Subject: Folding quadcopter with gimbal camera, 100 a year

Hello,

We supply drones to firms that build inspection and mapping systems. They fly our camera for most jobs and fit their own sensor for the rest. We need a folding quadcopter for them, 650 mm between diagonally opposite motors, and expect to sell 100 a year.

One person carries it to site. With the propellers off it must go into our case, 420 x 420 x 330 mm inside. The arms must fold and lock without tools. Take-off mass has to stay under 4.5 kg with the battery. We want 80 N of total thrust for gusty sites, and at least 18 minutes of hover with the camera fitted.

Our customers already own the battery: six cells, 22.2 V, 10 Ah, 177 x 72 x 48 mm, 1.28 kg, with an XT90 plug. They change it between flights, without tools.

The camera needs stabilising on three axes. It should turn 100 degrees to either side, level itself through 30 degrees of roll each way, and look from 30 degrees up to straight down. When it comes off, a sensor of up to 0.3 kg takes its place at the nose, and must stay put in a 3 g landing. The sensor draws up to 30 W at 12 V. A 5 V outlet for a lamp is also needed. Ordinary hex keys are acceptable for the swap.

Pilots are not always gentle: a flat landing at 1 m/s must do no damage. After a worse one, a bent leg should be replaceable on site. Flights are in dry weather, up to 40 °C. The aircraft holds position by satellite and sends live video.

Our target is 3,000 euros each without the battery, with any tooling paid off in the first year.

Please tell us how you would build it.

Regards,
Purchasing, aircraft systems

## Design

**What the aircraft has to carry**

1. *Mass and thrust.* I budget 3.5 kg. The sum of the pieces is nearer 3.9 kg, an estimate until one is weighed, so I use 3.9 kg for loads. That is 38 N, or 9.6 N a rotor in hover. Full thrust is 20 N a rotor, 2.1 times the weight.

2. *Landing.* For 1 m/s I take 105 N up at each foot, an estimate to be confirmed by a drop. If only the legs gave, it would be about 138 N, and the landing forces and stresses below a third higher. The payload case is 0.3 kg × 9.81 × 3 = 9 N. In the 1 m/s landing, 420 N on 3.9 kg is 11 g, so the same payload then pulls with 32 N.

**Getting 650 mm into the case**

3. *Arms fold down, not sideways.* The hinge pivots are 190 mm apart along each side, but a motor's far edge is 215 mm from its pivot. Arms swung sideways would cross and need two levels. Folded down 70 degrees, each arm lies along its own leg, where a nylon clip catches it. The tube's tip stays about 1 mm off the floor. Folded width is 375 mm.

4. *Propellers of 15 inch.* Neighbouring hubs are 458 mm apart, so 18 inch blades (457 mm) would almost touch. At 381 mm the tips clear by 77 mm.

5. *Spring-loaded wedge lock.* A screwed collar can be left loose. Here a 5 mm steel cross pin slides in slots of the hinge cheeks and wedges on a 6 degree ramp on the arm's tail, which takes up play. The spring pushes with 2.6 N engaged and 5.1 N drawn back. Two red knobs release it. Lift presses the arm's flange on the cheeks' shoulders, so the lock carries only the arm's tendency to drop.

**Carrying the arm's moment into the body**

6. *Two plates instead of one.* At the outer hinge screws, 20 N × 206 mm = 4.1 N m. One 2 mm aluminium plate, with 29.6 mm of width left beside the holes, would see 210 MPa at every full throttle. Two plates with their middles 35 mm apart take it as 118 N in plane, about 2 MPa. The 33 mm bay between them houses the power board and speed controllers.

7. *Aluminium instead of carbon.* Carbon would be lighter, but the mass limit is met without it and the price aim favours 6061 sheet and drawn tube. The 20 x 1 mm arm tube sees 20 N × 154 mm / 270 mm³ = 11 MPa at the sleeve.

8. *Pivot.* Lift is 3.84 N m about the pivot. With the shoulder contact taken 8 mm above it, the pin carries 480 N, or 20 MPa in double shear. The pin is hollow; its M3 bolt tightens on the pin, not on the cheeks, so the arm stays free.

**Legs that bend before the body breaks**

9. *Slender 7 x 2 mm tubes in 7075.* A foot load of 105 N × 87.2 mm gives 9.15 N m. Bending is 9.15 N m / 32.5 mm³ = 281 MPa, and the push along the leg adds 3 MPa. That is just over the yield of 6061 (about 276 MPa) and well under the 500 MPa of 7075. Each leg sits in a nylon socket meant to outlast it, which loading one leg until it bends has yet to show, and one pinch screw frees it.

**Battery and nose**

10. *Battery below, across the aircraft.* At 48 mm high it does not fit the 33 mm bay. It hangs below an aluminium tray in two hook-and-loop straps, with a rubber mat against slipping.

11. *Two rails to the nose.* Camera or sensor must hang ahead of the plates. Two 10 x 1 mm tubes carry it from milled hangers. The 9 N acts 74 mm ahead of the front hangers: 333 N mm a rail / 58 mm³ = 6 MPa. The 32 N of a 1 m/s landing make it about 20 MPa. Metal saddles join rails and payload plate. The only nylon in that path is the nose mount, which the two front spacers' screws clamp on the plate.

**Holding the picture still**

12. *Direct-drive motors, not geared servos.* Gears would bring backlash. Each gimbal motor is rated 0.02 N m, so the moving parts must balance. The pitch motor on one side is balanced by the camera, set 11 mm to the other, and by 12 g of brass 21.5 mm out; without the brass the roll motor would hold 0.0026 N m, 13 % of its rating, all the time. Four rubber balls isolate the gimbal, and four more the flight controller.

13. *Camera heat.* The camera's 2 W leave through a finned aluminium back.

**Drive and power**

14. *Rotor motors.* A 380 rpm/V motor gives 0.025 N m an ampere. Full thrust needs 0.45 N m, or 18 A, within its 22 A. Hover needs 0.45 × 9.6/20 = 0.22 N m against 0.3 N m continuous. Speed controllers are 40 A.

15. *Supply.* Full draw is 78 A, under the XT90's 90 A and the pack's 150 A. The board gives 12 V and 5 V outlets of 3 A each through separate fused converters.

16. *Wires through the hinges.* Three 2.3 mm phase wires pass under the pivot, 7 mm wide side by side in an 8 mm fork, and run inside the tube. Each motor unplugs at its own end.

17. *Satellite receiver on top.* It shares its case with the compass, so it sits about 75 mm above the power board under a nylon cap.

**How each family is made at 100 a year**

- Covers, leg sockets, clips, payload mount, lead clamp, roll arm, camera cradle and shell: PA12, powder printed. The covers alone would need eight moulds. Sliding fits get 0.4 mm a side, and the socket's leg seat is drilled afterwards.
- Frame, motor, payload, damper and gimbal plates, tray: 2 mm 6061, laser cut and anodised. Propeller caps are 1 mm.
- Avionics deck and controller plate: phenolic laminate, routed.
- Hinge cheeks, sleeves, tube clamps, hangers, saddles, yaw arm, camera back: 6061, milled and anodised.
- Arm tubes, legs, rails: tube sawn to length.
- Pivots, lock pins, spring seats: stainless 303, turned. Knobs are turned aluminium, the weight turned brass.
- Lock springs: coiled stainless wire.
- Battery pad and mat: cut foam and rubber.
- Distribution board: four-layer FR4 with 3 oz copper.
- Bought: motors, propellers, speed controllers, flight controller, radio, receiver, camera module, gimbal motors and driver, dampers, aerials, buzzer, switch, battery straps, grommets, connectors, fasteners.

**Assembly**

1. Press the clinch nuts into the lower plate. Thread the phase wires through each sleeve, then fit grommet and tube.
2. Build the hinges and screw them down with the leg sockets.
3. Fit gimbal driver, hangers, rails, tray, straps, power board, radio and speed controllers.
4. Fit the motors on a levelling jig, plug them in and try their direction while the bay is open.
5. Stand the panels in place, clamp the main leads and close with the upper plate.
6. Add saddles, belly halves and payload plate, then build the gimbal downward, camera last.
7. Fit canopy, crown and cap, then legs and clips, battery, and propellers last.

**Service.** Three latching plugs, one releasable tie and four screws take the gimbal off. The M3 spacers left behind carry the customer's sensor.

**Check against the brief**

- 650 mm diagonal: met, 650 mm at the motors' bases and 648 mm at the propeller hubs, as the arms rise 2.5 degrees.
- Case 420 x 420 x 330 mm: met, 375 x 375 x 297 mm with the loose plug leads tucked in.
- Tool-free folding and locking: met, by two knobs and a snap-in clip an arm.
- Under 4.5 kg: met on the estimate of 3.9 kg, which one person can carry; to be weighed.
- 80 N thrust: to be tested.
- 18 minutes of hover: to be tested. At an estimated 23 A, 80 % of the pack lasts 8 Ah / 23 A = 21 minutes.
- Customers' battery, changed without tools: met, straps and plugs open by hand.
- Camera angles: met, with 120 degrees each way in yaw, 35 in roll, 45 up and 135 down.
- Sensor of 0.3 kg at 3 g: met if its centre lies near the gimbal's yaw axis, 6 MPa in the rails against a yield of 276 MPa.
- 12 V, 30 W: met by the 36 W converter. 5 V lamp outlet: met.
- Hex-key swap: met, four M3 screws with a 2 mm key.
- Landing at 1 m/s: to be tested; 284 MPa in the leg, or 374 MPa if only the legs give, against 500 MPa.
- Leg replaced on site: met, one socket screw, with the arm clip moved across.
- Dry weather, 40 °C: missed. The camera may run 30 to 50 K above the air on the ground. That is up to 90 °C on bare fins within a pilot's reach, so before release a nylon grille must keep fingers off them and off the back's bare edge. The model does not have it, for want of room: the fins' corners sweep 21.5 mm round the pitch axis, and with the camera rolled to its stop the yaw arm begins at about 22.5 mm. A 1.6 mm wall with air under it needs more than that 1 mm. How much lower the gimbal must hang, and how its wires then run, has to be worked out, and the camera's cooling and balance must be checked with the grille on.
- Satellite hold and live video: equipment fitted; to be tested in flight.
- 3,000 euros, tooling paid off in the first year: not costed; quotes for every part and for assembly must settle it before release. Printed covers, aluminium instead of carbon, and bought electronics serve it.

**Trade-offs I accept.** The legs have no dampers and bend from about 1.4 m/s on a smooth floor if nothing else gives. The motor clamps hold by friction alone, so they need the jig. The vented body is not rainproof. Only the XT90 isolates the battery, and the pack has no protection of its own: the flight controller must land it in time.

**Still open.** Left plugged in after landing, the pack would be drained until its cells can catch fire at the next charge. That hazard I don't accept, and it stays open: the power board needs a cut-off that acts only on the ground, which isn't in the model yet. The flight controller must also be set to sound the buzzer after each landing until the pack is unplugged, and the manual must forbid charging a pack found below 18 V, 3 V a cell.

design.py (build123d, millimetres) builds the pieces and their assembly, and ends with product, the parts list, where each made piece names the folder of its shop programs. Its other words: bodies: what moves as one, the first standing still; joins: how the copies of a body hold; joints: a tree, each at 0 in the pose drawn; after: joints that move first; holds_by: the pair that keeps a setting, or hand, or load; stops: copies that meet at the end of a range; springs: their two ends; cables: drawn only; order: each copy with the way it comes from, and how far; show: about six seconds of the product at work; yearly: how many are made in a year; spec: the ratings, loads, sizes and flows of such a product; drives: what moves each axis; tools: tool points with their payload; balances: it walks, flies, swims or balances. Part 1 of 4:

FILE: design.py
"""Folding X quadcopter, 650 mm, with a three-axis gimbal camera. The nose points to -y."""
import math

from build123d import *


# ---- Fasteners
CLEAR = {2: 2.4, 2.5: 2.9, 3: 3.4}  # clearance holes, ISO 273 medium
PITCH = {2: 0.4, 2.5: 0.45, 3: 0.5}
CAP_HEAD = {2: (3.8, 1.5), 2.5: (4.5, 2), 3: (5.5, 2.5)}  # ISO 4762: head, key
BUTTON_HEAD = {2.5: (4.7, 1.4, 1.5), 3: (5.7, 1.65, 2)}  # ISO 7380: head, height, key
NUT = {2: (4, 1.6), 2.5: (5, 2), 3: (5.5, 2.4)}  # ISO 4032: across flats, height
LOCK_NUT_H = {2.5: 2.75, 3: 4}  # ISO 10511
WASHER_D, WASHER_HOLE, WASHER_T = 7, 3.2, 0.5  # ISO 7089, M3
INSERT_L, INSERT_HOLE = 4, 6
CLINCH_D, CLINCH_H, CLINCH_HOLE, CLINCH_SHANK = 6.3, 1.5, 4.2, 0.9  # self-clinching nut, M3
TAPPING_D, TAPPING_PILOT = 2.2, 1.7
LEAD_IN = 0.3
PRINT_PLAY = 0.4  # a side, where a sintered piece slips over another
CLAMP_GAP = 0.3  # each half of a split clamp stops short of the middle by this

PLATE_T = 2
LOWER_Z, BAY_H = 194, 33
BAY_Z = LOWER_Z + PLATE_T
UPPER_Z = BAY_Z + BAY_H
TOP_Z = UPPER_Z + PLATE_T
PLATE_X, PLATE_Y = 89, 100  # half width, half length
EAR_U, EAR_V = 124, 14  # the plates' corners, along and across each arm
HEADINGS = [45, 135, 225, 315]  # rear right, rear left, front left, front right
END_POSTS = [(sx * 37, sy * 91) for sy in (-1, 1) for sx in (-1, 1)]
SIDE_POSTS = [(sx * 81, sy * 40) for sx in (-1, 1) for sy in (-1, 1)]
LOOM_Y = 67  # where the leads rise through the upper plate's end windows
SPARE_WAY, RADIO_WAY = (36, -70), (41, 74)  # cable holes with grommets in the lower plate
WAY_D = 13  # passes the largest plug

# ---- Arm hinge: u runs out along the arm, v across it; sizes from the pivot
PIVOT_U, PIVOT_Z, PIVOT_D = 134, 208.5, 5
DIHEDRAL, FOLD = 2.5, 70  # the arm folds until it lies in the clip on its leg, with its tip just off the floor
RUN_FIT = 0.04
CHEEK_T, CHEEK_GAP = 6, 13
CHEEK_BACK, CHEEK_STEP, CHEEK_NOSE_TOP, CHEEK_NOSE_R, CHEEK_R = -48, -10.5, 14, 7.5, 3
CHEEK_WINDOW = (-29.5, -5, 17, 8)  # middle, length, height
CHEEK_HOLES, CHEEK_HOLE_D = [(0.5, 7), (-8.5, 0)], 2.5
CHEEK_SCREW_U, CHEEK_TAP, CHEEK_DRILL = (91, 119), 7, 8.5
CHEEK_V = (CHEEK_GAP + CHEEK_T) / 2
HINGE_W = CHEEK_GAP + 2 * CHEEK_T
HINGE_SCREWS = [(u, sv * CHEEK_V) for u in CHEEK_SCREW_U for sv in (-1, 1)]
PIVOT_BORE = 3.1  # the pivot is a hollow pin on a bolt with a lock nut
PIVOT_HEADS = (-1, 1, 1, -1)  # the side of each hinge that faces forward and has the bolt's head
PIN_TAP, PIN_DRILL = 6.5, 8.5
SHIM_D, SHIM_T = 10, 0.5  # DIN 988, 5 x 10 x 0.5
LOCK_U, LOCK_Z, LOCK_D, LOCK_TRAVEL = -13.5, 6.5, 5, 6
LOCK_RAMP, LOCK_SPARE, LOCK_SLOT = 6, 2, 5.2  # the pin wedges on a self-locking ramp, and has spare travel for play and wear
LOCK_R = (LOCK_D - RUN_FIT) / 2
SLOT_Z = LOCK_Z + LOCK_R - LOCK_SLOT / 2  # the pin bears on the slot's upper flank
LOCK_L, LOCK_FLAT, FLAT_W = HINGE_W + 1, 1.8, 6
KNOB_D, KNOB_NECK, KNOB_L, KNOB_NECK_L, KNOB_BORE, KNOB_FLOOR, KNOB_EDGE = 9, 7, 9, 4, 6, 5, 0.5
SEAT_U, SEAT_D, SEAT_SPIGOT, SEAT_SPIGOT_L, SEAT_FLAT = -35, 7, 4, 5, 2.7
GUIDE_D, GUIDE_L, GUIDE_SEAT, GUIDE_HOLE = 2, 26, 2.05, 2.2
SPRING_D, SPRING_WIRE, SPRING_COILS, SPRING_FREE = 3.6, 0.4, 16, 23
SPRING_L = LOCK_U - LOCK_FLAT - SEAT_U - SEAT_FLAT

TUBE_D, TUBE_WALL, TUBE_L, TUBE_RISE = 20, 1, 210, 2
TUBE_SEAT = TUBE_D + 0.1  # takes drawn tube at its upper limit
WIRE_HOLE_S, WIRE_HOLE_D, WIRE_BORE, WIRE_LIP = 137, 10, 8, (12.5, 0.8)  # with a grommet
FLANGE_S, FLANGE_D, TUBE_S, SLEEVE_END, SLEEVE_D = 8, 26, 11, 38, 24
LUG_S, LUG_W, LUG_DROP, LUG_BLEND, LUG_R = 23, 11, 16.5, 4.5, 3.5
PINCH_S, PINCH_DROP, PINCH_SEAT = (27, 34), 13.2, 5
SLIT_W, SLIT_SAW, SLIT_END = 1, 32, (24, -25)  # width, the saw's diameter and where its middle stops
FLUTE_S, FLUTE_D, FLUTE_DEPTH = (14, 27), 8, 0.4
TONGUE_W, FORK_GAP, TONGUE_R, TAIL_S, TONGUE_TOP = 11.9, 8, 6, -17, 9
PHASE_D, PHASE_PITCH, PHASE_RISE, WIRE_TIE_S = 2.3, 2.35, 2.5, 156  # 18 AWG in silicone, side by side above the motor plate
COUPLER_S, COUPLER_L = 154, 14  # each motor plugs in under the tie, so that it comes off while the leads stay in the arm
PHASE_DROP, PHASE_HOLE, PHASE_BORE, PHASE_LIP = 4.5, 7, 5, (9, 0.8)  # the wires pass under the pivot, into a grommet that grips them
GROMMET_SLIT = 0.1  # a slit grommet is laid round its wires once their plugs are through the bare hole
MOTOR_S = 192
CLAMP_S, CLAMP_V, CLAMP_W, CLAMP_H, CLAMP_T, CLAMP_R = 20, 15, 37, 12, 6, 1.5  # a straight key reaches the screws past the bell
MOTOR_PLATE = (52, 41, 5.5, 44)  # length, width, corner, round middle

# ---- Motor, a 4008 outrunner, and propeller, 15 x 5 inch
BELL_D, BELL_Z, BELL_TOP, MOTOR_H, BASE_D, BASE_H = 46, 8, 19.5, 25, 31, 7.5
STATOR_D, STATOR_Z, STATOR_H, STATOR_TEETH, MAGNETS, SPOKES = 40, 10, 8, 18, 24, 6
BEARING_TUBE, SHAFT_D, BEARING_D, BEARING_W, BEARING_Z = 13, 4, 9, 4, (2, 15)  # 684
MOTOR_PCD, PROP_PCD, HUB_D, HUB_H, PROP_CAP_T = 25, 12, 19, 4, 1
BLADE = [(7, 12, 0, 3.4, 6, 2), (16, 15, 8, 3.4, 7, 3), (26, 22, 17, 3.2, 8, 4), (40, 34, 21, 3, 12, 4.4), (60, 36, 17, 2.8, 13, 4.4), (95, 32, 12, 2.4, 12, 4),
         (135, 25, 8.5, 1.9, 9, 3.6), (170, 16, 7, 1.4, 5, 3.2), (185, 9.5, 6.5, 1, 1.5, 3), (190.5, 3.5, 6, 0.7, -1.5, 2.7)]  # radius, chord, angle, thickness, leading edge ahead and up
PROP_ANGLES = [82, 93, 95, 98]

LEG_D, LEG_WALL, LEG_L, LEG_LEAN, FOOT_U = 7, 2, 212, 27, 202
SOCKET_U, SOCKET_D, SOCKET_DEPTH = 105, 17, 20  # stronger than its leg, which one screw frees
SOCKET_EAR, SOCKET_PINCH = (13.5, 10, 9), (9.8, 4.5)  # reach, width, height; the screw's offset and height
SOCKET_SCREWS, SOCKET_TOE, SOCKET_RIM, SOCKET_BASE = [(78, 0), (99, -16.5), (99, 16.5)], (109, 3), 4.5, 7  # its own screws, apart from the hinge's
LIMITER_D, LIMITER_HEAD = 5, (8, 1)  # steel bushes take these screws' preload off the nylon
CLIP_AT, CLIP_T, CLIP_RING, CLIP_WALL, CLIP_MOUTH = 58, 5, 11, 3.5, 18.8
CLIP_EAR, CLIP_PINCH, CLIP_EYE = (9, 6), 6.3, 1.5

# ---- Covers. Each panel comes off by its four screws and opens the bay to the boards behind it
WALL = 1.6
NOSE_Y, NOSE_HALF, PANEL_T, POST_D, TAB_X, TAB_W = 102, 64.5, 1.8, 8, 30, 10
SIDE_HALF, GROMMET_HOLE, GROMMET_BORE, GROMMET_D, GROMMET_LIP = 52, 16, 12, 20, 2
VENT, VENT_STEP, VENT_FROM = (2.5, 20), 5.5, 15
SWITCH_D = 8
CANOPY_H = 43.5
CANOPY_FRONT = [(89, 0), (84.5, 10), (75, 18), (62.5, 26), (53.5, 31.5), (47.5, 37), (44, CANOPY_H)]  # half width, height
CANOPY_SIDE = [(NOSE_Y, 0), (98, 10), (86, 23), (68, 34.5), (48, CANOPY_H)]  # half length, height
CANOPY_FACET = [(NOSE_HALF, NOSE_Y, 0), (66, 88, 21), (89, 66, 0)]
BLISTER_X, BLISTER_Y, BLISTER_H = (56, 77), 28, 1.8  # the raised panel on the right flank
HATCH = (64, 58, 9)  # the opening under the crown and its middle
CROWN_Z = TOP_Z + CANOPY_H
CROWN_FLANGE, CROWN_H = (87, 94, 1.5), 14.5
CROWN_FOOT = [(22, -36), (42, -20), (42, 30), (26, 46)]
CROWN_TOP = [(18, -19), (30.5, -6), (30.5, 26), (18, 39)]
CROWN_SCREWS = [(sx * x, y) for x, y in ((19.5, -42), (39.5, -31), (39, 42)) for sx in (-1, 1)]
NICHE_W, NICHE_Y, NICHE_Z, NICHE_SCREWS = 27, -25.5, 3.5, [(-4.5, -29.5), (4.5, -29.5)]
CAP_Y, CAP_D, CAP_H, CAP_DOME, NECK_D, NECK_H, WELL_D, WELL_Z, CAP_SCREW_X = 10, 58, 4.5, 1.5, 51, 16.5, 46, 8.5, 19.5
BELLY_Z, BELLY_PLAN, BELLY_R, SEAM = 165, [(36, NOSE_Y), (78, 56)], 20, 1
TRAY_OPENING, MOUNT_OPENING, SOCKET_NOTCH = (50, 43), (29.5, -99.5, -75), (43, 10)
BELLY_WAY = (58, -63)  # for the payload lead
LOOM_AT, LOOM_D, LUG_SIZE = (-45.5, -85, 157), 3, (2.5, 8)  # the camera's wires are tied to a lug ahead of their plugs
CORE_D, CORE_LAY, CORE_TWIST = 1, 0.7, 50  # the camera's wires: each core, its offset in the twisted bundle, and its turn from bend to bend

RAIL_D, RAIL_WALL, RAIL_X, RAIL_Z, RAIL_FROM, RAIL_L = 10, 1, 14.5, 179, -98, 140
HANGER_Y, HANGER_W, HANGER_T, HANGER_R, RAIL_PINCH = 31, 24, 6, 3.5, 8
HANGER_H, HANGER_DROP, HANGER_FOOT, JAW, JAW_TAP, JAW_DRILL = LOWER_Z - RAIL_Z, 14, 8, 7.5, 9.5, 11  # from the rail's axis
SADDLE_H, SADDLE_FOOT, SADDLE_TAP, SADDLE_DRILL = 11.5, 9, 7, 8.5
KEY_WAY = 4  # a key reaches the hangers' screws from below, once the battery is out
TRAY_L, TRAY_W, TRAY_WINDOW, STRAP_SLOT = 98, 84, (34, 46), (19, 3)
PAD_T, MAT_T = 5, 1  # squeezed to half, the pad still stands above the tray's button heads
TRAY_Z = RAIL_Z - HANGER_DROP - PLATE_T
BATTERY_L, BATTERY_W, BATTERY_H, BATTERY_R, BATTERY_END = 166, 72, 48, 4, 11
BATTERY_Z = TRAY_Z - PAD_T - MAT_T - BATTERY_H
STRAP_X, STRAP_W, STRAP_T, BUCKLE_Z = 36.5, 18, 1.4, (116, 122)
XT90_AT, XT90_WAY, XT90_L, XT90_SIZE, XT90_PITCH = (173, -14, 170), (0.18, 0.55, -0.82), 19, (21, 10), 11

# ---- Electronics
BOARD, BOARD_R, BOARD_T, BOARD_HOLES, BOARD_SPACER = 84, 4, 1.6, 72, 10
BOARD_Z = BAY_Z + BOARD_SPACER
ESC_PADS = {"plus": (-38, -29), "minus": (-38, -22)}  # repeated every quarter turn
MAIN_PADS = {"plus": (37, -7), "minus": (37, 12.5)}
LEAD_D, LEAD_PITCH, LEAD_Z = 5, 5.4, BAY_Z + BAY_H / 2  # 10 AWG, side by side
GRIP_X, GRIP_SIZE, GRIP_CAP, GRIP_SCREW_Y, GRIP_BITE = 81, (7, 30), 5.5, 10.5, 0.2  # the clamp on the main leads
MAIN_PAD_HOLE, ESC_PAD_HOLE = 4.4, 2.15  # for wires of 6 and 1.5 mm2
OUTLETS = {"controller": (-9, -31), "gimbal": (-24, 28.5), "spare": (-4, 28.5), "radio": (12, 33), "lamp": (9.75, -28.5)}
PORT, POWER_PORT = (8.8, 4, 3), (3.8, 4, 3)  # JST-GH sockets of six pins, and of two for the pack's voltage: width, height, depth
ESC_Y, ESC_SIZE, TIE_W, TIE_T = -56, (48, 24, 9), 2.5, 1
ESC_SIGNAL_X, BULLET_D, BULLET_L, BULLET_PITCH = -16, 3.6, 5, 4.5  # sockets for 2 mm bullet plugs
RADIO_Y, RADIO_SIZE, RADIO_FEET, RADIO_HOLES = 66, (66, 36, 15), 3, (57, 28)
RADIO_PORTS, RADIO_PORT_H = {"power": (1, 0), "controller": (-1, 2.7), "video": (-1, -2.7)}, 11  # side, and offset from the cable hole
AERIAL_X, AERIAL_Y, AERIAL_KNEE, AERIAL_L, AERIAL_LEAN, SMA_D, SMA_PITCH = 23, 78, 21, 131, 45, 6.35, 0.7  # SMA, 1/4-36
DRIVER_AT, DRIVER_SIZE, DRIVER_HOLES, DRIVER_SPACER = (-41, -60), (22, 44, 11), (14, 36), 14  # it hangs low, so that the gimbal unplugs from outside
DRIVER_PORT_Y, DRIVER_BLOCK = -5, (22, 26)  # the aircraft's sockets lie under a cable hole; the gimbal's in a block that ends flush with the belly
# Each socket has its own number of pins or its own key, so that no lead enters another's: x, y, pins, place of the key
DRIVER_IN = {"power": (-3.4, DRIVER_PORT_Y - 3, 2, -1), "controller": (3, DRIVER_PORT_Y, 6, 0), "video": (-3.4, DRIVER_PORT_Y + 3, 2, 1)}
DRIVER_OUT = {"Video plug": (6, 8, 3, -1), "Sensor plug": (6, -8, 4, 0), "Bus plug": (-6, 0, 5, 1)}
PIN_PITCH, LATCH_PLUG, LATCH_KEY = 1.25, (3.6, 4, 9), 0.8  # a latching plug's thickness, seat and grip
LATCH, LATCH_BARB, LATCH_PLAY = (0.5, 0.7, 2.5), (0.4, 1.5, 3), 0.1  # its gap, thickness and width; the barb's height, and where it begins and ends in the socket
DRIVER_Z, DRIVER_WAY = LOWER_Z - DRIVER_SPACER, (DRIVER_AT[0], DRIVER_AT[1] + DRIVER_PORT_Y)
PLATE_WAYS = [DRIVER_WAY, SPARE_WAY, RADIO_WAY, (-RADIO_WAY[0], RADIO_WAY[1])]
DECK_SIZE, DECK_HOLES, DECK_SPACER = (82, 120), (68, 104), 6
DECK_Z = TOP_Z + DECK_SPACER
DAMPER_NECK, DAMPER_H, DAMPER_D, DAMPER_LIP = 6, 8, 11.5, (9, 1.5)
PILOT_SIZE, PILOT_DAMPERS = (50, 82, 16), (62, 66)
PILOT_PORTS = {"power": (-9, -1, 8), "gimbal": (2, -1, 8), "buzzer": (14, -1, 8), "radio": (-10, 1, 5), "switch": (10, 1, 5),
               **{f"rotor {k}": (x, 1, 11) for k, x in enumerate((15, -5, -15, 5))}}  # x, end, height
PILOT_Z = DECK_Z + 2 * PLATE_T + DAMPER_H
BUZZER_AT, BUZZER_SIZE = (18, -51), (14, 7)

# ---- Gimbal
YAW_Y, PITCH_Y, GIMBAL_Z = -108, -125.5, 102  # the camera hangs ahead of the yaw axis and balances the roll motor behind it
YAW_RANGE, ROLL_RANGE, PITCH_RANGE, OVERRUN = (-120, 120), (-35, 35), (-45, 135), 3  # the controller's; each hard stop lies so far beyond
MOUNT_Z, MOUNT_W, MOUNT_FRONT, MOUNT_H, SADDLE_Y = 161, 61, -133, 7, -95
SADDLE_DROP = RAIL_Z - MOUNT_Z  # the saddles stand on the payload plate, metal on metal
SADDLE_SCREWS = [(side * RAIL_X + beside * RAIL_PINCH, SADDLE_Y) for side in (-1, 1) for beside in (-1, 1)]
MOUNT_SCREWS, MOUNT_RECESS, MOUNT_WAY = [(-15, -110), (15, -110)], (26, 2, 3.5), 7
PAYLOAD_PLATE, STANDOFFS, STANDOFF_L = (66, 54), (44, 40), 14
RING_SIZE, RING_BORE, DAMPER_R, FLOAT_D = 57, 36, 23, 42
RING_Z = MOUNT_Z - 2 * PLATE_T - STANDOFF_L
FLOAT_Z = RING_Z + PLATE_T + DAMPER_H
GM_D, GM_L, GM_BASE, GM_BORE, GM_BASE_PCD, GM_ROTOR_PCD, GM_TAP, GM_GRIP = 23.5, 15, 4, 6, 16, 12, 3.2, 2.4
GM_HUB, GM_COUNTERBORE, GM_PORT_R = 18, 4.2, 8.5
SIGNAL_PLUG, SIGNAL_KEY, SIGNAL_SEAT, SIGNAL_SLOT = (2.8, 5, 4.5), (0.4, 2), 3.5, (24, 4)  # four pins at 1 mm; it passes the hollow shafts
BUS_D, GROOVE_W, GROOVE_H = 1.7, 2.5, 2.6  # four cores of 28 AWG
YAW_ARM_W, YAW_ARM_T, YAW_ARM_NOSE, YAW_GRIP, YAW_BENDS = 16, 4, 8.5, 2, (6, 10)
POST_Y, POST_T, POST_FOOT = PITCH_Y + 47, 5, 17
YAW_PIN_D, YAW_PIN_L, YAW_PIN_R, YAW_PIN_ANGLE, YAW_STOP = 3, 18, 14.5, 72, (4.2, 8)  # the pin meets two posts under the gimbal plate, which float with it
YAW_PIN_SEAT = YAW_PIN_D - 0.02  # reamed H7 under size, so that every m6 pin is tight
ROLL_ARM_T, ROLL_ARM_Z, ROLL_ARM_BEND, DRUM_L = 6, (-11.5, 5), 8, 9
ROLL_PEG_D, ROLL_PEG_R, PITCH_LUG_R, PITCH_LUG_ANGLES, PITCH_LUG_DIP = 5, 17, (12.6, 17.6), (17, 33), 2  # the roll and pitch stops
WEIGHT_AT, WEIGHT_D, WEIGHT_L, WEIGHT_TRIM = (-21.5, 4), 12, 14, 2  # behind the camera, it balances the pitch motor and slides so far each way
SPUR_W, NUT_POCKET = 10, 3.5  # the roll arm's spur that carries it
CAMERA_X, CAMERA_SIZE, CAMERA_CORNERS, CAMERA_WALL, BACK_T = -11, (35, 26, 38), (3.5, 7), 1.8, 2
CAMERA_FRONT = -17.5  # from the pitch axis, about which the camera is balanced
CORE_FRONT = CAMERA_FRONT + 11
CRADLE_T, CRADLE_SCREWS = 7, [(-10, -10), (-10, 10)]
BACK_SCREWS = [(sx * 12, z) for z in (-13, 15) for sx in (-1, 1)]
LENS_RING, LENS_RECESS, LENS_D, LENS_NOTCHES, CORE_SIZE, CORE_SCREW_X = 27, 20, 14, 6, 19, 6
CORE_SCREWS = [(side * CORE_SCREW_X, 0) for side in (-1, 1)]
PLUG_Z, PLUG_SIZE, PLUG_GRIP = 10, (8, 3.4), 0.02
FINS, FIN_PITCH, FIN_SIZE = 6, 6, (1.2, 8, 22)  # on the aluminium back, which takes the core's heat: thickness, height, length
CAMERA_VENTS, CAMERA_VENT_D = [(k * FIN_PITCH, z) for z in (-13, 13) for k in (-1, 0, 1)], 4  # between the fins, under and over the core
CAMERA_NOTCH = (16, 5, 0.8)  # in the top, at the front: width, length, depth
CAMERA_WAY, CAMERA_WAY_BORE, CAMERA_LIP = 8, 2.4, (10, 0.8)  # the sensor's plug passes the hole, and a grommet grips its lead
SENSOR_SIZE = (3, 14, 12)
SENSOR_X = -CORE_SIZE / 2 - SENSOR_SIZE[0]

FOOT = (Align.CENTER, Align.CENTER, Align.MIN)
CUT = Mode.SUBTRACT
X, Y, Z = Vector(1, 0, 0), Vector(0, 1, 0), Vector(0, 0, 1)


# ---- Features
def rod(d, start, along, length, mode=Mode.ADD):
    with Locations(Plane(origin=start, z_dir=along)):
        Cylinder(d / 2, length, align=FOOT, mode=mode)


def bore(d, start, along, depth, lead=0.0, point=0.0):
    """A hole, with a lead-in chamfer and the point of a drill of diameter point."""
    rod(d, start, along, depth, CUT)
    if lead:
        with Locations(Plane(origin=start, z_dir=along)):
            Cone(d / 2 + lead, d / 2, lead, align=FOOT, mode=CUT)
    if point:
        with Locations(Plane(origin=Vector(start) + Vector(along) * depth, z_dir=along)):
            Cone(point / 2, 0, 0.3 * point, align=FOOT, mode=CUT)


def tapped(d, start, along, thread, depth):
    rod(d, start, along, thread, CUT)
    bore(d - PITCH[d], start, along, depth, point=d - PITCH[d])


def block(x0, x1, y0, y1, z0, z1, mode=Mode.ADD):
    with Locations(((x0 + x1) / 2, (y0 + y1) / 2, (z0 + z1) / 2)):
        Box(abs(x1 - x0), abs(y1 - y0), abs(z1 - z0), mode=mode)


def holes(d, places):
    with Locations(*places):
        Circle(d / 2, mode=CUT)


def polygon(points, mode=Mode.ADD):
    turn = sum(a[0] * b[1] - b[0] * a[1] for a, b in zip(points, [*points[1:], points[0]]))
    Polygon(*(points if turn > 0 else points[::-1]), align=None, mode=mode)


def both_sides(points):
    return [*points, *[(-x, y) for x, y in reversed(points)]]


def grid(size, middle=(0, 0)):
    return [(middle[0] + sx * size[0] / 2, middle[1] + sy * size[1] / 2) for sy in (-1, 1) for sx in (-1, 1)]


def turned(point, angle):
    c, s = math.cos(math.radians(angle)), math.sin(math.radians(angle))
    return (point[0] * c - point[1] * s, point[0] * s + point[1] * c)


def ring(pcd, start=45):
    return [turned((pcd / 2, 0), start + 90 * k) for k in range(4)]


def sector(inner, outer, start, end):
    """Part of a ring, counter-clockwise from start to end."""
    with BuildSketch() as part:
        with BuildLine():
            arcs = [CenterArc((0, 0), radius, start, end - start) for radius in (inner, outer)]
            for t in (0, 1):
                Line(arcs[0] @ t, arcs[1] @ t)
        make_face()
    return part.sketch


def port(size, mouth, out, across):
    """The socket for a plug, sunk into a case."""
    with Locations(Plane(origin=mouth, z_dir=out, x_dir=across)):
        Box(size[0], size[1], 2 * size[2], mode=CUT)


def signal_key(mouth, mode):
    with Locations(mouth * Pos(SIGNAL_PLUG[0] / 2, 0, 0)):
        Box(*SIGNAL_KEY, SIGNAL_SEAT, align=(Align.MAX, Align.CENTER, Align.MAX), mode=mode)


def signal_port(mouth, out, across):
    port((*SIGNAL_PLUG[:2], SIGNAL_SEAT), mouth, out, across)
    signal_key(Plane(origin=mouth, z_dir=out, x_dir=across), Mode.ADD)


def latch_port(mouth, pins, key):
    """The socket for a latching plug: a channel centres the latch, whose barb drops into a notch, and a rib is the key."""
    (thick, seat, _), (gap, arm, wide), (barb, begin, end) = LATCH_PLUG, LATCH, LATCH_BARB
    sunk = (Align.MIN, Align.CENTER, Align.MAX)
    with Locations(mouth * Pos(-thick / 2, 0, 0)):
        Box(thick, (pins + 1) * PIN_PITCH, seat, align=sunk, mode=CUT)
        Box(thick + gap + arm, wide + 2 * LATCH_PLAY, seat, align=sunk, mode=CUT)
        with Locations((0, 0, -begin)):
            Box(thick + gap + arm + barb + LATCH_PLAY, wide + 2 * LATCH_PLAY, end - begin + LATCH_PLAY, align=sunk, mode=CUT)
        with Locations((0, key, 0)):
            Box(LATCH_KEY, LATCH_KEY, seat, align=sunk)


def gimbal_socket(name):
    """In the driver's block, with the latch toward the nearer edge."""
    x, y = DRIVER_OUT[name][:2]
    return Pos(x, y, DRIVER_Z - BELLY_Z) * Rot(0, 0, 180 * (x < 0))


def stop_angles(joint_range):
    return joint_range[0] - OVERRUN, joint_range[1] + OVERRUN


def inset(points, wall):
    """A rising profile moved inward by wall."""
    near = [(points[max(k - 1, 0)], points[min(k + 1, len(points) - 1)]) for k in range(len(points))]
    ways = [Vector(a[1] - b[1], b[0] - a[0]).normalized() for a, b in near]
    return [(x + wall * w.X, z + wall * w.Y) for (x, z), w in zip(points, ways)]


def tube(d, wall, length):
    with BuildPart() as piece:
        with BuildSketch():
            Circle(d / 2)
            Circle(d / 2 - wall, mode=CUT)
        extrude(amount=length)
    return piece.part


# ---- Frames of reference
CORNERS = [Rot(0, 0, heading) for heading in HEADINGS]
HINGES = [corner * Pos(PIVOT_U, 0, PIVOT_Z) for corner in CORNERS]
ARMS = [hinge * Rot(0, -DIHEDRAL, 0) * Pos(0, 0, TUBE_RISE) for hinge in HINGES]
MOTORS = [arm * Pos(MOTOR_S, 0, CLAMP_H + PLATE_T) for arm in ARMS]
ROTORS = [motor * Rot(0, 0, angle) for motor, angle in zip(MOTORS, PROP_ANGLES)]
LEG = Pos(FOOT_U, 0, LEG_D / 2 * math.sin(math.radians(LEG_LEAN))) * Rot(0, -LEG_LEAN, 0)
LEGS = [corner * LEG for corner in CORNERS]
SOCKET_MOUTH = Plane(Pos(-SOCKET_U, 0, -LOWER_Z) * LEG * Pos(0, 0, LEG_L - SOCKET_DEPTH))
BAYS = [Rot(0, 0, heading + 45) for heading in HEADINGS]
FRAME_SCREWS = [turned(place, heading) for heading in HEADINGS for place in HINGE_SCREWS]
LEG_SCREWS = [turned(place, heading) for heading in HEADINGS for place in SOCKET_SCREWS]
GRIP_SCREWS = [(GRIP_X, side * GRIP_SCREW_Y) for side in (-1, 1)]
HANGER_SCREWS, RAIL_SCREWS = (grid((2 * (RAIL_X + side * RAIL_PINCH), 2 * HANGER_Y)) for side in (1, -1))  # outside the rails for the tray, inside for the jaws
FLUTES = ring(SLEEVE_D + FLUTE_D - 2 * FLUTE_DEPTH)
YAW_PIN = turned((YAW_PIN_R, 0), YAW_PIN_ANGLE)
YAW_TOUCH = 2 * math.degrees(math.asin((YAW_PIN_D + YAW_STOP[0]) / 4 / YAW_PIN_R))
YAW_STOPS = [turned(YAW_PIN, angle + math.copysign(YAW_TOUCH, angle)) for angle in stop_angles(YAW_RANGE)]
POST, DROP = POST_Y - YAW_Y, FLOAT_Z - GM_L - GIMBAL_Z  # from the yaw rotor's face to the roll motor's base


# ---- Plates
def frame_outline():
    with BuildSketch() as outline:
        ear = turned((EAR_U, -EAR_V), 45)
        quarter = [(PLATE_X, ear[1] - ear[0] + PLATE_X), ear, (EAR_U * math.sqrt(2) - PLATE_Y, PLATE_Y)]
        polygon(both_sides([*[(x, -y) for x, y in reversed(quarter)], *quarter]))
        fillet(outline.vertices(), 3)
        holes(CLEAR[3], FRAME_SCREWS + END_POSTS + SIDE_POSTS)
    return outline.sketch


def make_lower_plate():
    with BuildPart() as plate:
        with BuildSketch():
            add(frame_outline())
            holes(CLEAR[3], GRIP_SCREWS + grid((BOARD_HOLES, BOARD_HOLES)) + grid(RADIO_HOLES, (0, RADIO_Y)) + grid(DRIVER_HOLES, DRIVER_AT))
            holes(CLINCH_HOLE, LEG_SCREWS + HANGER_SCREWS)
            holes(GROMMET_HOLE, PLATE_WAYS)
            RectangleRounded(34, 40, 8, mode=CUT)  # air for the distribution board
            with GridLocations(0, 166, 1, 2):
                RectangleRounded(42, 18, 6, mode=CUT)  # lightening windows
            with PolarLocations(0, 4):
                with Locations(*[(0, ESC_Y + side * (ESC_SIZE[1] + TIE_T) / 2) for side in (-1, 1)]):
                    SlotOverall(6, 3.4, mode=CUT)  # cable ties
        extrude(amount=PLATE_T)
    return plate.part


def make_upper_plate():
    with BuildPart() as plate:
        with BuildSketch():
            add(frame_outline())
            holes(CLEAR[3], grid(DECK_HOLES))
            with GridLocations(0, 142, 1, 2):
                RectangleRounded(60, 26, 8, mode=CUT)  # lightening windows
            with GridLocations(116, 48, 2, 2):
                RectangleRounded(34, 40, 8, mode=CUT)
            with GridLocations(0, 50, 1, 2):
                RectangleRounded(56, 42, 8, mode=CUT)
        extrude(amount=PLATE_T)
    return plate.part


def make_motor_plate():
    with BuildPart() as plate:
        with BuildSketch() as outline:
            RectangleRounded(*MOTOR_PLATE[:3])
            Circle(MOTOR_PLATE[3] / 2)
            fillet([v for v in outline.vertices() if abs(v.X) < CLAMP_S - 2 and abs(v.Y) > 1], 5)
            holes(CLEAR[3], grid((2 * CLAMP_S, 2 * CLAMP_V)) + ring(MOTOR_PCD))  # motor base: four M3 on 25
            holes(10, [(0, 0)])
        extrude(amount=PLATE_T)
    return plate.part


def make_propeller_cap():
    with BuildPart() as cap:
        with BuildSketch():
            Circle(HUB_D / 2)
            holes(3.2, [(-PROP_PCD / 2, 0), (PROP_PCD / 2, 0)])
            holes(SHAFT_D + 0.1, [(0, 0)])
        extrude(amount=PROP_CAP_T)
    return cap.part


def make_battery_tray():
    with BuildPart() as tray:
        with BuildSketch():
            RectangleRounded(TRAY_L, TRAY_W, 3)
            holes(CLEAR[3], HANGER_SCREWS)
            holes(KEY_WAY, RAIL_SCREWS)
            with GridLocations(2 * STRAP_X, BATTERY_W + STRAP_SLOT[1], 2, 2):
                RectangleRounded(*STRAP_SLOT, 0.5, mode=CUT)  # the straps stay threaded in these slots
            with GridLocations(TRAY_WINDOW[0] + 8, 0, 2, 1):
                RectangleRounded(*TRAY_WINDOW, 6, mode=CUT)
        extrude(amount=PLATE_T)
    return tray.part


def make_battery_pad():
    with BuildPart() as pad:
        with BuildSketch():
            RectangleRounded(TRAY_L, BATTERY_W, 3)
            holes(7, HANGER_SCREWS + RAIL_SCREWS)
            with GridLocations(TRAY_WINDOW[0] + 8, 0, 2, 1):
                RectangleRounded(*TRAY_WINDOW, 6, mode=CUT)
        extrude(amount=PAD_T)
    return pad.part


def make_battery_mat():  # covers the heads and grips the pack
    with BuildPart() as mat:
        with BuildSketch():
            RectangleRounded(TRAY_L, BATTERY_W, 3)
            holes(KEY_WAY, HANGER_SCREWS + RAIL_SCREWS)
        extrude(amount=MAT_T)
    return mat.part


def make_avionics_deck():
    with BuildPart() as deck:
        with BuildSketch():
            RectangleRounded(*DECK_SIZE, 7)
            holes(CLEAR[3], grid(DECK_HOLES))
            holes(DAMPER_NECK, grid(PILOT_DAMPERS))
            RectangleRounded(46, 76, 8, mode=CUT)
        extrude(amount=PLATE_T)
    return deck.part


def make_controller_plate():
    with BuildPart() as plate:
        with BuildSketch() as outline:
            Rectangle(PILOT_SIZE[0], PILOT_DAMPERS[1])
            with GridLocations(0, PILOT_DAMPERS[1], 1, 2):
                SlotCenterToCenter(PILOT_DAMPERS[0], 12)
            fillet([v for v in outline.vertices() if abs(abs(v.X) - PILOT_SIZE[0] / 2) < 0.1], 3)
            holes(DAMPER_NECK, grid(PILOT_DAMPERS))
            RectangleRounded(26, 40, 6, mode=CUT)
        extrude(amount=PLATE_T)
    return plate.part


def make_payload_plate():
    with BuildPart() as plate:
        with BuildSketch():
            RectangleRounded(*PAYLOAD_PLATE, 4)
            holes(CLEAR[3], grid(STANDOFFS) + [(x, y - YAW_Y) for x, y in SADDLE_SCREWS])
            holes(CLEAR[2.5], [(x, y - YAW_Y) for x, y in MOUNT_SCREWS])
            SlotOverall(SIGNAL_SLOT[0], MOUNT_WAY, rotation=90, mode=CUT)  # cable way
            SlotCenterPoint((0, PAYLOAD_PLATE[1] / 2), (0, 0), SIGNAL_SLOT[1], mode=CUT)  # open at the back, so that the gimbal comes off with its lead
        extrude(amount=PLATE_T)
    return plate.part


def make_damper_ring():
    with BuildPart() as plate:
        with BuildSketch():
            RectangleRounded(RING_SIZE, RING_SIZE, 9)
            holes(CLEAR[3], grid(STANDOFFS))
            holes(DAMPER_NECK, ring(2 * DAMPER_R, 0))
            holes(RING_BORE, [(0, 0)])
        extrude(amount=PLATE_T)
    return plate.part


def make_gimbal_plate():
    with BuildPart() as plate:
        with BuildSketch() as outline:
            Circle(FLOAT_D / 2)
            with PolarLocations(0, 2, 0, 180):
                SlotCenterToCenter(2 * DAMPER_R, 11)
            fillet([v for v in outline.vertices() if math.hypot(v.X, v.Y) < FLOAT_D / 2 + 0.1], 3)
            holes(DAMPER_NECK, ring(2 * DAMPER_R, 0))
            holes(CLEAR[2], ring(GM_BASE_PCD))
            holes(YAW_STOP[0], YAW_STOPS)
            holes(GM_BORE + 1, [(0, 0)])
            SlotOverall(*SIGNAL_SLOT, rotation=90, mode=CUT)  # over the yaw motor's sockets
        extrude(amount=PLATE_T)
    return plate.part


def make_distribution_board():
    with BuildPart() as board:
        with BuildSketch():
            RectangleRounded(BOARD, BOARD, BOARD_R)
            holes(3.2, grid((BOARD_HOLES, BOARD_HOLES)))
            holes(MAIN_PAD_HOLE, list(MAIN_PADS.values()))
            holes(ESC_PAD_HOLE, [turned(pad, 90 * k) for pad in ESC_PADS.values() for k in range(4)])
        extrude(amount=BOARD_T)
    return board.part


# ---- Hinge
def cheek_outline():
    """Seen from the side, about the pivot. The upright face ahead is the shoulder on which lift presses the sleeve."""
    top, bottom = UPPER_Z - PIVOT_Z, BAY_Z - PIVOT_Z
    shoulder = [turned((FLANGE_S, n), DIHEDRAL) for n in (3, CHEEK_NOSE_TOP)]
    with BuildSketch() as outline:
        with BuildLine():
            Polyline((0, -CHEEK_NOSE_R), (CHEEK_STEP, -CHEEK_NOSE_R), (CHEEK_STEP, bottom), (CHEEK_BACK, bottom), (CHEEK_BACK, top), (CHEEK_STEP, top),
                     (CHEEK_STEP, CHEEK_NOSE_TOP), (shoulder[1][0], CHEEK_NOSE_TOP), shoulder[0], (CHEEK_NOSE_R, 0))
            RadiusArc((CHEEK_NOSE_R, 0), (0, -CHEEK_NOSE_R), CHEEK_NOSE_R)
        make_face()
        fillet([v for v in outline.vertices() if abs(v.Y - CHEEK_NOSE_TOP) < 0.1 or (v.X < -1 and abs(v.Y + CHEEK_NOSE_R) < 0.1)], CHEEK_R)
        fillet([v for v in outline.vertices() if abs(v.Y - top) < 0.1 or abs(v.Y - bottom) < 0.1], 1)
        with Locations(CHEEK_WINDOW[:2]):
            RectangleRounded(*CHEEK_WINDOW[2:], CHEEK_R, mode=CUT)
        with Locations((LOCK_U + (LOCK_SPARE - LOCK_TRAVEL) / 2, SLOT_Z)):
            SlotCenterToCenter(LOCK_TRAVEL + LOCK_SPARE, LOCK_SLOT, mode=CUT)
    return outline.sketch


def make_hinge_cheek():
    with BuildPart() as cheek:
        extrude(cheek_outline(), amount=CHEEK_T, dir=Z)
        for d, place in ((PIVOT_D, (0, 0)), (SEAT_SPIGOT, (SEAT_U, LOCK_Z))):
            bore(d, (*place, 0), Z, CHEEK_T, LEAD_IN)
            bore(d, (*place, CHEEK_T), -Z, CHEEK_T, LEAD_IN)
        for place in CHEEK_HOLES:
            bore(CHEEK_HOLE_D, (*place, 0), Z, CHEEK_T)
        for u in CHEEK_SCREW_U:
            for z, way in ((UPPER_Z, -Y), (BAY_Z, Y)):
                tapped(3, (u - PIVOT_U, z - PIVOT_Z, CHEEK_T / 2), way, CHEEK_TAP, CHEEK_DRILL)
    return cheek.part


def sleeve_outline(d):
    """Across the tube: a circle with the clamp lug under it."""
    with BuildSketch() as outline:
        Circle(d / 2)
        with Locations((0, -LUG_DROP / 2)):
            Rectangle(LUG_W, LUG_DROP)
        fillet([v for v in outline.vertices() if -LUG_DROP + 1 < v.Y < -1], LUG_BLEND)
    return outline.sketch


def tongue_outline():
    """Seen from the side, about the tube's axis. The lock pin rides up the ramp on the tail."""
    (pin_s, pin_n), slope = turned((LOCK_U, LOCK_Z), -DIHEDRAL), math.radians(LOCK_RAMP - DIHEDRAL)
    ramp = [(s, pin_n - LOCK_R / math.cos(slope) + (s - pin_s) * math.tan(slope)) for s in (-TONGUE_R, TAIL_S)]
    with BuildSketch() as outline:
        polygon([(s, n - TUBE_RISE) for s, n in ((TUBE_S, -TONGUE_R), (TUBE_S, TONGUE_TOP), (1, TONGUE_TOP), *ramp, (TAIL_S, 1), (-4, -TONGUE_R))])
        fillet([v for v in outline.vertices() if TAIL_S + 1 < v.X < FLANGE_S], TONGUE_R)
        fillet(outline.vertices().group_by(Axis.X)[0], 1)
    return outline.sketch


def make_arm_sleeve():
    with BuildPart() as sleeve:
        extrude(Plane.YZ.offset(TUBE_S) * sleeve_outline(SLEEVE_D), amount=SLEEVE_END - TUBE_S, dir=X)
        with BuildSketch(Plane.XZ) as relief:
            polygon([(0, -SLEEVE_D / 2), (LUG_S, -SLEEVE_D / 2), (LUG_S, -2 * LUG_DROP), (0, -2 * LUG_DROP)])
            fillet(relief.vertices().group_by(Axis.X)[-1].sort_by(Axis.Y)[-1], LUG_R)
        extrude(amount=FLANGE_D, both=True, mode=CUT)
        for v, n in FLUTES:
            bore(FLUTE_D, (FLUTE_S[0], v, n), X, FLUTE_S[1] - FLUTE_S[0])
        rod(FLANGE_D, (FLANGE_S, 0, 0), X, TUBE_S - FLANGE_S)
        block(0, TUBE_S, -FLANGE_D, FLANGE_D, -FLANGE_D, -SLEEVE_D / 2, CUT)
        extrude(Plane.XZ * tongue_outline(), amount=TONGUE_W / 2, both=True)
        block(TAIL_S - 1, FLANGE_S, -FORK_GAP / 2, FORK_GAP / 2, -FLANGE_D, FLANGE_D, CUT)
        bore(TUBE_SEAT, (SLEEVE_END, 0, 0), -X, SLEEVE_END - TUBE_S, 0.5)
        bore(PHASE_HOLE, (FLANGE_S, 0, -PHASE_DROP), X, TUBE_S - FLANGE_S)
        bore(PIVOT_D, (0, -TONGUE_W, -TUBE_RISE), Y, 2 * TONGUE_W)
        with BuildSketch(Plane.XZ):
            with Locations((SLIT_END[0] + SLIT_SAW / 2, SLIT_END[1])):
                SlotCenterToCenter(SLIT_SAW, SLIT_SAW)
        extrude(amount=SLIT_W / 2, both=True, mode=CUT)
        for s in PINCH_S:
            bore(2.5, (s, 0, -PINCH_DROP), Y, SLEEVE_D)
            bore(CLEAR[2.5], (s, 0, -PINCH_DROP), -Y, SLEEVE_D)
            bore(PINCH_SEAT, (s, -LUG_W / 2, -PINCH_DROP), -Y, SLEEVE_D)
    return sleeve.part


def make_pivot_pin():
    """Its bolt draws a washer tight on each end, so that the nut is torqued on steel and the arm stays free."""
    with BuildPart() as pin:
        rod(PIVOT_D - RUN_FIT, (0, 0, 0), Z, HINGE_W)
        chamfer(pin.edges().filter_by(GeomType.CIRCLE), LEAD_IN)
        bore(PIVOT_BORE, (0, 0, 0), Z, HINGE_W)
    return pin.part


def make_lock_pin():
    with BuildPart() as pin:
        Cylinder(LOCK_R, LOCK_L)
        chamfer(pin.edges().filter_by(GeomType.CIRCLE), LEAD_IN)
        for end in (-1, 1):
            tapped(3, (0, 0, end * LOCK_L / 2), -end * Z, PIN_TAP, PIN_DRILL)
        block(-LOCK_D, -LOCK_FLAT, -LOCK_D, LOCK_D, -FLAT_W / 2, FLAT_W / 2, CUT)
        bore(GUIDE_SEAT, (-LOCK_D, 0, 0), X, 2 * LOCK_D)
    return pin.part


def make_spring_seat():
    with BuildPart() as seat:
        Cylinder((SEAT_SPIGOT - RUN_FIT) / 2, CHEEK_GAP + 2 * SEAT_SPIGOT_L)
        chamfer(seat.edges().filter_by(GeomType.CIRCLE), LEAD_IN)
        Cylinder(SEAT_D / 2, CHEEK_GAP)
        block(SEAT_FLAT, SEAT_D, -SEAT_D, SEAT_D, -FLAT_W / 2, FLAT_W / 2, CUT)
        bore(GUIDE_HOLE, (-SEAT_D, 0, 0), X, 2 * SEAT_D)
    return seat.part


def make_lock_knob():
    with BuildPart() as knob:
        rod(KNOB_D, (0, 0, KNOB_NECK_L), Z, KNOB_L - KNOB_NECK_L)
        chamfer(knob.edges().filter_by(GeomType.CIRCLE), KNOB_EDGE)
        rod(KNOB_NECK, (0, 0, 0), Z, KNOB_NECK_L)
        bore(3.2, (0, 0, 0), Z, KNOB_L)
        bore(KNOB_BORE, (0, 0, KNOB_FLOOR), Z, KNOB_L)
    return knob.part


def make_lock_spring():
    return tube(SPRING_D, SPRING_WIRE, SPRING_L)


# ---- Arm and legs
def make_arm_tube():
    with BuildPart() as arm:
        add(tube(TUBE_D, TUBE_WALL, TUBE_L), rotation=(0, 90, 0))
        bore(WIRE_HOLE_D, (WIRE_HOLE_S - TUBE_S, 0, 0), Z, TUBE_D)
    return arm.part


def clamp_outline():
    with BuildSketch() as outline:
        with Locations((0, (CLAMP_H + CLAMP_GAP) / 2)):
            Rectangle(CLAMP_W, CLAMP_H - CLAMP_GAP)
        fillet(outline.vertices().group_by(Axis.Y)[-1], CLAMP_R / 2)
        Circle(TUBE_D / 2, mode=CUT)
    return outline.sketch


def make_tube_clamp():
    with BuildPart() as clamp:
        extrude(clamp_outline(), amount=CLAMP_T / 2, both=True)
        for side in (-1, 1):
            bore(3.2, (side * CLAMP_V, 0, 0), Y, CLAMP_H)
    return clamp.part


def make_leg():
    return tube(LEG_D, LEG_WALL, LEG_L)


def make_payload_rail():
    return tube(RAIL_D, RAIL_WALL, RAIL_L)


def make_leg_socket():
    """The leg's seat is drilled to size after sintering."""
    mouth, (reach, width, height) = SOCKET_MOUTH, SOCKET_EAR
    with BuildPart() as socket:
        with BuildSketch(mouth):
            Circle(SOCKET_D / 2)
            with Locations((-reach / 2, 0)):
                RectangleRounded(reach, width, 1.5)
        extrude(amount=SOCKET_DEPTH + height)
        split(bisect_by=Plane.XY, keep=Keep.BOTTOM)
        with BuildSketch():
            polygon([(u - SOCKET_U, v) for u, v in (*SOCKET_SCREWS[:2], (SOCKET_TOE[0], -SOCKET_TOE[1]), SOCKET_TOE, SOCKET_SCREWS[2])])
            offset(amount=SOCKET_RIM)
        extrude(amount=-SOCKET_BASE)
        for u, v in SOCKET_SCREWS:
            bore(LIMITER_D + 0.2, (u - SOCKET_U, v, -SOCKET_BASE), Z, SOCKET_BASE, LEAD_IN)
        for u, v in HINGE_SCREWS[:2]:
            bore(BUTTON_HEAD[3][0] + 2 * PRINT_PLAY, (u - SOCKET_U, v, 0), -Z, BUTTON_HEAD[3][1] + PRINT_PLAY)
        bore(LEG_D, mouth.origin, mouth.z_dir, SOCKET_DEPTH, 0.5)
        with BuildSketch(mouth):
            with Locations((-reach / 2 - 1, 0)):
                Rectangle(reach, SLIT_W)
        extrude(amount=height + 3, mode=CUT)
        bore(CLEAR[2.5], mouth.from_local_coords((-SOCKET_PINCH[0], -width, SOCKET_PINCH[1])), Y, 2 * width)
    return socket.part


def make_arm_clip():
    """Pinched on the leg; its jaws lie round the tube of the folded arm."""
    folded = (LEG * Pos(0, 0, CLIP_AT)).inverse() * Pos(PIVOT_U, 0, PIVOT_Z) * Rot(0, FOLD - DIHEDRAL, 0) * Pos(0, 0, TUBE_RISE)
    start, along = folded.position, Plane(folded).x_dir
    jaws = Plane(origin=start - along * (start.Z / along.Z), x_dir=Plane(folded).z_dir, z_dir=-along)
    lip = math.sqrt(TUBE_D ** 2 - CLIP_MOUTH ** 2) / 2
    with BuildPart() as clip:
        with BuildSketch():
            Circle(CLIP_RING / 2)
            with Locations(((jaws.origin.X - TUBE_D / 2 - CLIP_EAR[0]) / 2, 0)):
                RectangleRounded(jaws.origin.X - TUBE_D / 2 + CLIP_EAR[0], CLIP_EAR[1], 1)
        extrude(amount=CLIP_T / 2, both=True)
        with BuildSketch(jaws):
            Circle(TUBE_D / 2 + CLIP_WALL)
            with Locations((lip + 3.5 + TUBE_D, 0)):
                Rectangle(2 * TUBE_D, 2 * TUBE_D, mode=CUT)
        extrude(amount=CLIP_T / 2, both=True)
        with BuildSketch(jaws):
            Circle(TUBE_D / 2)
            polygon([(0, -CLIP_MOUTH / 2), (lip, -CLIP_MOUTH / 2), (lip + 4, -TUBE_D / 2), (lip + 4, TUBE_D / 2), (lip, CLIP_MOUTH / 2), (0, CLIP_MOUTH / 2)])
        extrude(amount=CLIP_T, both=True, mode=CUT)
        bore(CLIP_EYE, jaws.from_local_coords((lip + CLIP_EYE, -TUBE_D, 0)), jaws.y_dir, 2 * TUBE_D)
        bore(LEG_D, (0, 0, CLIP_T / 2), -Z, CLIP_T, LEAD_IN)
        block(-CLIP_EAR[0], 0, -SLIT_W / 2, SLIT_W / 2, -CLIP_T, CLIP_T, CUT)
        bore(CLEAR[2], (-CLIP_PINCH, -CLIP_RING, 0), Y, 2 * CLIP_RING)
        for side in (-1, 1):
            block(-CLIP_EAR[0], -CLIP_PINCH + 2.4, side * CLIP_EAR[1] / 2, side * CLIP_RING, -CLIP_T, CLIP_T, CUT)
    return clip.part


# ---- Covers
def posts(places, wall_at):
    """Posts between the centre plates, webbed to a wall across y, with a heat-set insert in each end."""
    for x, y in places:
        rod(POST_D, (x, y, 0), Z, BAY_H)
        block(x - 1, x + 1, y, wall_at, 0, BAY_H)
        bore(4, (x, y, 0), Z, INSERT_HOLE)
        bore(4, (x, y, BAY_H), -Z, INSERT_HOLE)


def vents(count):
    with BuildSketch(Plane.XZ) as slots:
        with Locations(*[(side * (VENT_FROM + VENT_STEP * k), BAY_H / 2) for side in (-1, 1) for k in range(count)]):
            SlotOverall(VENT[1], VENT[0], rotation=90)
    return slots.sketch

def make_nose_panel():
    with BuildPart() as panel:
        block(-NOSE_HALF, NOSE_HALF, -NOSE_Y, PANEL_T - NOSE_Y, 0, BAY_H + PLATE_T)
        fillet(panel.edges().filter_by(Axis.Z).group_by(Axis.Y)[0], 1.2)
        for side in (-1, 1):
            block(side * TAB_X - TAB_W / 2, side * TAB_X + TAB_W / 2, -NOSE_Y, PANEL_T - NOSE_Y, 0.2 - PLATE_T, 0)
        block(-NOSE_HALF + 8, NOSE_HALF - 8, 1 - NOSE_Y, 5 - NOSE_Y, 0, WALL)  # foot
        posts(END_POSTS[:2], 1 - NOSE_Y)
    return panel.part


def make_tail_panel():
    with BuildPart() as panel:
        add(make_nose_panel())
        extrude(vents(3), amount=2 * NOSE_Y, mode=CUT)
        bore(SWITCH_D + PRINT_PLAY, (0, -NOSE_Y, BAY_H / 2), Y, PANEL_T)
    return panel.part


def make_side_panel():
    with BuildPart() as panel:
        block(-SIDE_HALF, SIDE_HALF, -PLATE_X, PLATE_T - PLATE_X, 0, BAY_H)
        fillet(panel.edges().filter_by(Axis.Z).group_by(Axis.Y)[0], 1.2)
        posts([(y, x) for x, y in SIDE_POSTS[:2]], 1 - PLATE_X)
        extrude(vents(4), amount=2 * PLATE_X, mode=CUT)
        bore(GROMMET_HOLE, (0, -PLATE_X, BAY_H / 2), Y, PLATE_T)
    return panel.part


def canopy_body(wall):
    """What the front and side profiles share, less the four corner facets; with wall, the room inside."""
    with BuildPart() as body:
        for plane, profile, mode in ((Plane.XZ, CANOPY_FRONT, Mode.ADD), (Plane.YZ, CANOPY_SIDE, Mode.INTERSECT)):
            points = inset(profile, wall)
            low, high = points[0], points[-1]
            with BuildSketch(plane):
                with BuildLine():
                    Spline(*points)
                    Spline(*[(-x, z) for x, z in points])
                    Polyline(low, (low[0], -5), (-low[0], -5), (-low[0], low[1]))
                    Polyline(high, (high[0], CANOPY_H + 5), (-high[0], CANOPY_H + 5), (-high[0], high[1]))
                make_face()
            extrude(amount=1.2 * NOSE_Y, both=True, mode=mode)
        block(-2 * NOSE_Y, 2 * NOSE_Y, -2 * NOSE_Y, 2 * NOSE_Y, -wall, CANOPY_H - wall, Mode.INTERSECT)
        for sx, sy in grid((2, 2)):
            a, b, c = (Vector(sx * x, sy * y, z) for x, y, z in CANOPY_FACET)
            out = (b - a).cross(c - a).normalized() * (sx * sy)
            split(bisect_by=Plane(origin=a - out * wall, z_dir=out), keep=Keep.BOTTOM)
    return body.part


def make_canopy():
    outside = canopy_body(0)
    with BuildPart() as bosses:
        for x, y in SIDE_POSTS:
            rod(POST_D + 2, (x, y, 0), Z, CANOPY_H)
        for x, y in CROWN_SCREWS + NICHE_SCREWS:
            rod(7.5, (x, y, CANOPY_H), -Z, INSERT_HOLE + 1.5)
    with BuildPart() as room:
        add(canopy_body(WALL))
        add(bosses.part, mode=CUT)
    with BuildPart() as blister:
        add(canopy_body(-BLISTER_H))
        with BuildSketch():
            with Locations((sum(BLISTER_X) / 2, 0)):
                RectangleRounded(BLISTER_X[1] - BLISTER_X[0], 2 * BLISTER_Y, 4)
        extrude(amount=CANOPY_H, mode=Mode.INTERSECT)
    with BuildPart() as canopy:
        add(outside)
        add(blister.part)
        add(room.part, mode=CUT)
        with BuildSketch(Plane.XY.offset(CANOPY_H)):
            with Locations((0, HATCH[2])):
                RectangleRounded(*HATCH[:2], 14)
        extrude(amount=-2 * WALL, mode=CUT)
        for x, y in SIDE_POSTS:
            bore(CLEAR[3], (x, y, 0), Z, PLATE_T)
            bore(6.5, (x, y, PLATE_T), Z, CANOPY_H)
        for x, y in CROWN_SCREWS + NICHE_SCREWS:
            bore(3.5, (x, y, CANOPY_H), -Z, INSERT_HOLE)
        with BuildSketch(Plane.XY.offset(10)):
            with Locations((0, 78)):
                with GridLocations(8, 0, 7, 1):
                    SlotOverall(16, 3, rotation=90)  # vents in the tail
        extrude(amount=CANOPY_H, mode=CUT)
    return canopy.part


def hump(wall):
    with BuildPart() as body:
        for plan, z in ((CROWN_FOOT, CROWN_FLANGE[2] - wall), (CROWN_TOP, CROWN_H - wall)):
            with BuildSketch(Plane.XY.offset(z)):
                polygon(both_sides(plan))
                if wall:
                    offset(amount=-wall, kind=Kind.INTERSECTION)
        loft(ruled=True)
    return body.part


def make_crown():
    with BuildPart() as room:
        add(hump(WALL))
        block(-NICHE_W / 2 - WALL, NICHE_W / 2 + WALL, -CROWN_FLANGE[1], NICHE_Y + WALL, -WALL, CROWN_H, CUT)
        rod(NECK_D, (0, CAP_Y, WELL_Z - WALL), Z, CROWN_H, CUT)
    with BuildPart() as crown:
        with BuildSketch():
            RectangleRounded(*CROWN_FLANGE[:2], 4)
            holes(CLEAR[2.5], CROWN_SCREWS)
        extrude(amount=CROWN_FLANGE[2])
        add(hump(0))
        for half, front, z in ((11.5, NICHE_Y - 1, 8.5), (20, NICHE_Y + 5, NECK_H - 0.2)):
            with BuildSketch(Plane.XY.offset(z)):
                polygon(both_sides([(half, front), (half, -8)]))
        loft(ruled=True)  # the prow under the cap
        rod(NECK_D, (0, CAP_Y, CROWN_H - 1), Z, NECK_H - CROWN_H + 1)
        add(room.part, mode=CUT)
        block(-NICHE_W / 2, NICHE_W / 2, -CROWN_FLANGE[1], NICHE_Y, NICHE_Z, CROWN_H, CUT)
        bore(WELL_D, (0, CAP_Y, NECK_H), -Z, NECK_H - WELL_Z, LEAD_IN)
        for x, y in NICHE_SCREWS:
            bore(CLEAR[2.5], (x, y, 0), Z, NICHE_Z)
        for d, x in ((CLEAR[2], -CAP_SCREW_X), (CLEAR[2], CAP_SCREW_X), (WAY_D, 0)):
            bore(d, (x, CAP_Y, WELL_Z), -Z, WALL)
    return crown.part


def make_antenna_cap():
    with BuildPart() as cap:
        with BuildSketch(Plane.XZ):
            with BuildLine():
                Polyline((0, CAP_H + CAP_DOME), (0, CAP_H - 1), (WELL_D / 2 - 2, CAP_H - 1.5), (WELL_D / 2 - 2, -2), (WELL_D / 2 - PRINT_PLAY - 0.5, -2), (WELL_D / 2 - PRINT_PLAY, -1.5),
                         (WELL_D / 2 - PRINT_PLAY, 0), (CAP_D / 2 - 0.5, 0), (CAP_D / 2, 0.5), (CAP_D / 2, CAP_H - 0.5), (CAP_D / 2 - 0.5, CAP_H))
                TangentArc((0, CAP_H + CAP_DOME), (CAP_D / 2 - 0.5, CAP_H), tangent=(1, 0))
            make_face()
        revolve(axis=Axis.Z)
        for side in (-1, 1):
            rod(5.5, (side * CAP_SCREW_X, 0, WELL_Z - NECK_H), Z, NECK_H - WELL_Z + CAP_H - 0.8)
            bore(TAPPING_PILOT, (side * CAP_SCREW_X, 0, WELL_Z - NECK_H), Z, 7)
    return cap.part


def belly_half(side):
    """The half on the side of x; z = 0 is its underside."""
    height = LOWER_Z - BELLY_Z
    with BuildSketch() as plan:
        polygon(both_sides([*[(x, -y) for x, y in BELLY_PLAN], *reversed(BELLY_PLAN)]))
        fillet(plan.vertices(), BELLY_R)
    with BuildPart() as belly:
        extrude(plan.sketch, amount=height, dir=Z)
        chamfer(belly.edges().group_by(Axis.Z)[0], 0.8)
        with BuildSketch(Plane.XY.offset(WALL)):
            add(plan.sketch)
            offset(amount=-WALL)
        extrude(amount=height, mode=CUT)
        for x, y in END_POSTS[1::2]:
            with BuildSketch(Plane.XY.offset(height)):
                with Locations((x, y)):
                    Circle(POST_D - 1)
                add(plan.sketch, mode=Mode.INTERSECT)
            extrude(amount=-PLATE_T)
            bore(CLEAR[3], (x, y, height), -Z, PLATE_T)
            bore(6.5, (x, y, 0), Z, WALL)  # way in for the screw and its driver
        block(-NOSE_Y, SEAM / 2, -2 * NOSE_Y, 2 * NOSE_Y, 0, height, CUT)
        block(0, TRAY_OPENING[0], -TRAY_OPENING[1], TRAY_OPENING[1], 0, WALL, CUT)
        block(0, MOUNT_OPENING[0], *MOUNT_OPENING[1:], 0, WALL, CUT)
        for width, depth in (SOCKET_NOTCH, (SOCKET_EAR[1] + 2, height / 2)):  # over the leg sockets
            with BuildSketch(Plane.XY.offset(height)):
                with PolarLocations(SOCKET_U, 2, -45, 180):
                    Rectangle(SOCKET_NOTCH[0], width)
            extrude(amount=-depth, mode=CUT)
        bore(SMA_D + 1, (AERIAL_X, AERIAL_Y, 0), Z, WALL)
        if side > 0:
            bore(WAY_D, (*BELLY_WAY, 0), Z, WALL)
        else:
            mirror(about=Plane.YZ, mode=Mode.REPLACE)
            with BuildSketch():
                with Locations(DRIVER_AT):
                    RectangleRounded(*[size + 2 * PRINT_PLAY for size in DRIVER_BLOCK], 3)
            extrude(amount=WALL, mode=CUT)
            (x, y, z), (thick, long) = Vector(LOOM_AT) - Z * BELLY_Z, LUG_SIZE
            block(x, x + thick, y - long / 2, y + long / 2, z - LOOM_D / 2, 0)
            block(x, x + thick, y - TIE_W / 2 - PRINT_PLAY, y + TIE_W / 2 + PRINT_PLAY, z + LOOM_D / 2, z + LOOM_D / 2 + 1.5, CUT)
    return belly.part


def make_left_belly():
    return belly_half(-1)


def make_right_belly():
    return belly_half(1)


# ---- Rails and payload mount
def hanger_outline():
    """Across the rail: a solid post from the lower plate to the tray, and the jaws beside it."""
    half, foot = HANGER_W / 2, HANGER_W / 2 - HANGER_FOOT
    with BuildSketch() as outline:
        polygon([(-half, HANGER_H), (half, HANGER_H), (half, -HANGER_DROP), (foot, -HANGER_DROP), (foot, -JAW), (-half, -JAW)])
        fillet(outline.vertices().sort_by_distance((foot, -JAW))[0], HANGER_R)
    return outline.sketch


def saddle_outline():
    """Across the rail: two jaws on a solid foot."""
    half, step = HANGER_W / 2, SADDLE_FOOT - SADDLE_DROP
    with BuildSketch() as outline:
        polygon(both_sides([(half, -SADDLE_DROP), (half, step), (JAW, step), (JAW, SADDLE_H)]))
        fillet([v for v in outline.vertices() if abs(v.Y - step) < 0.1 and abs(v.X) < half - 1], HANGER_R)
    return outline.sketch
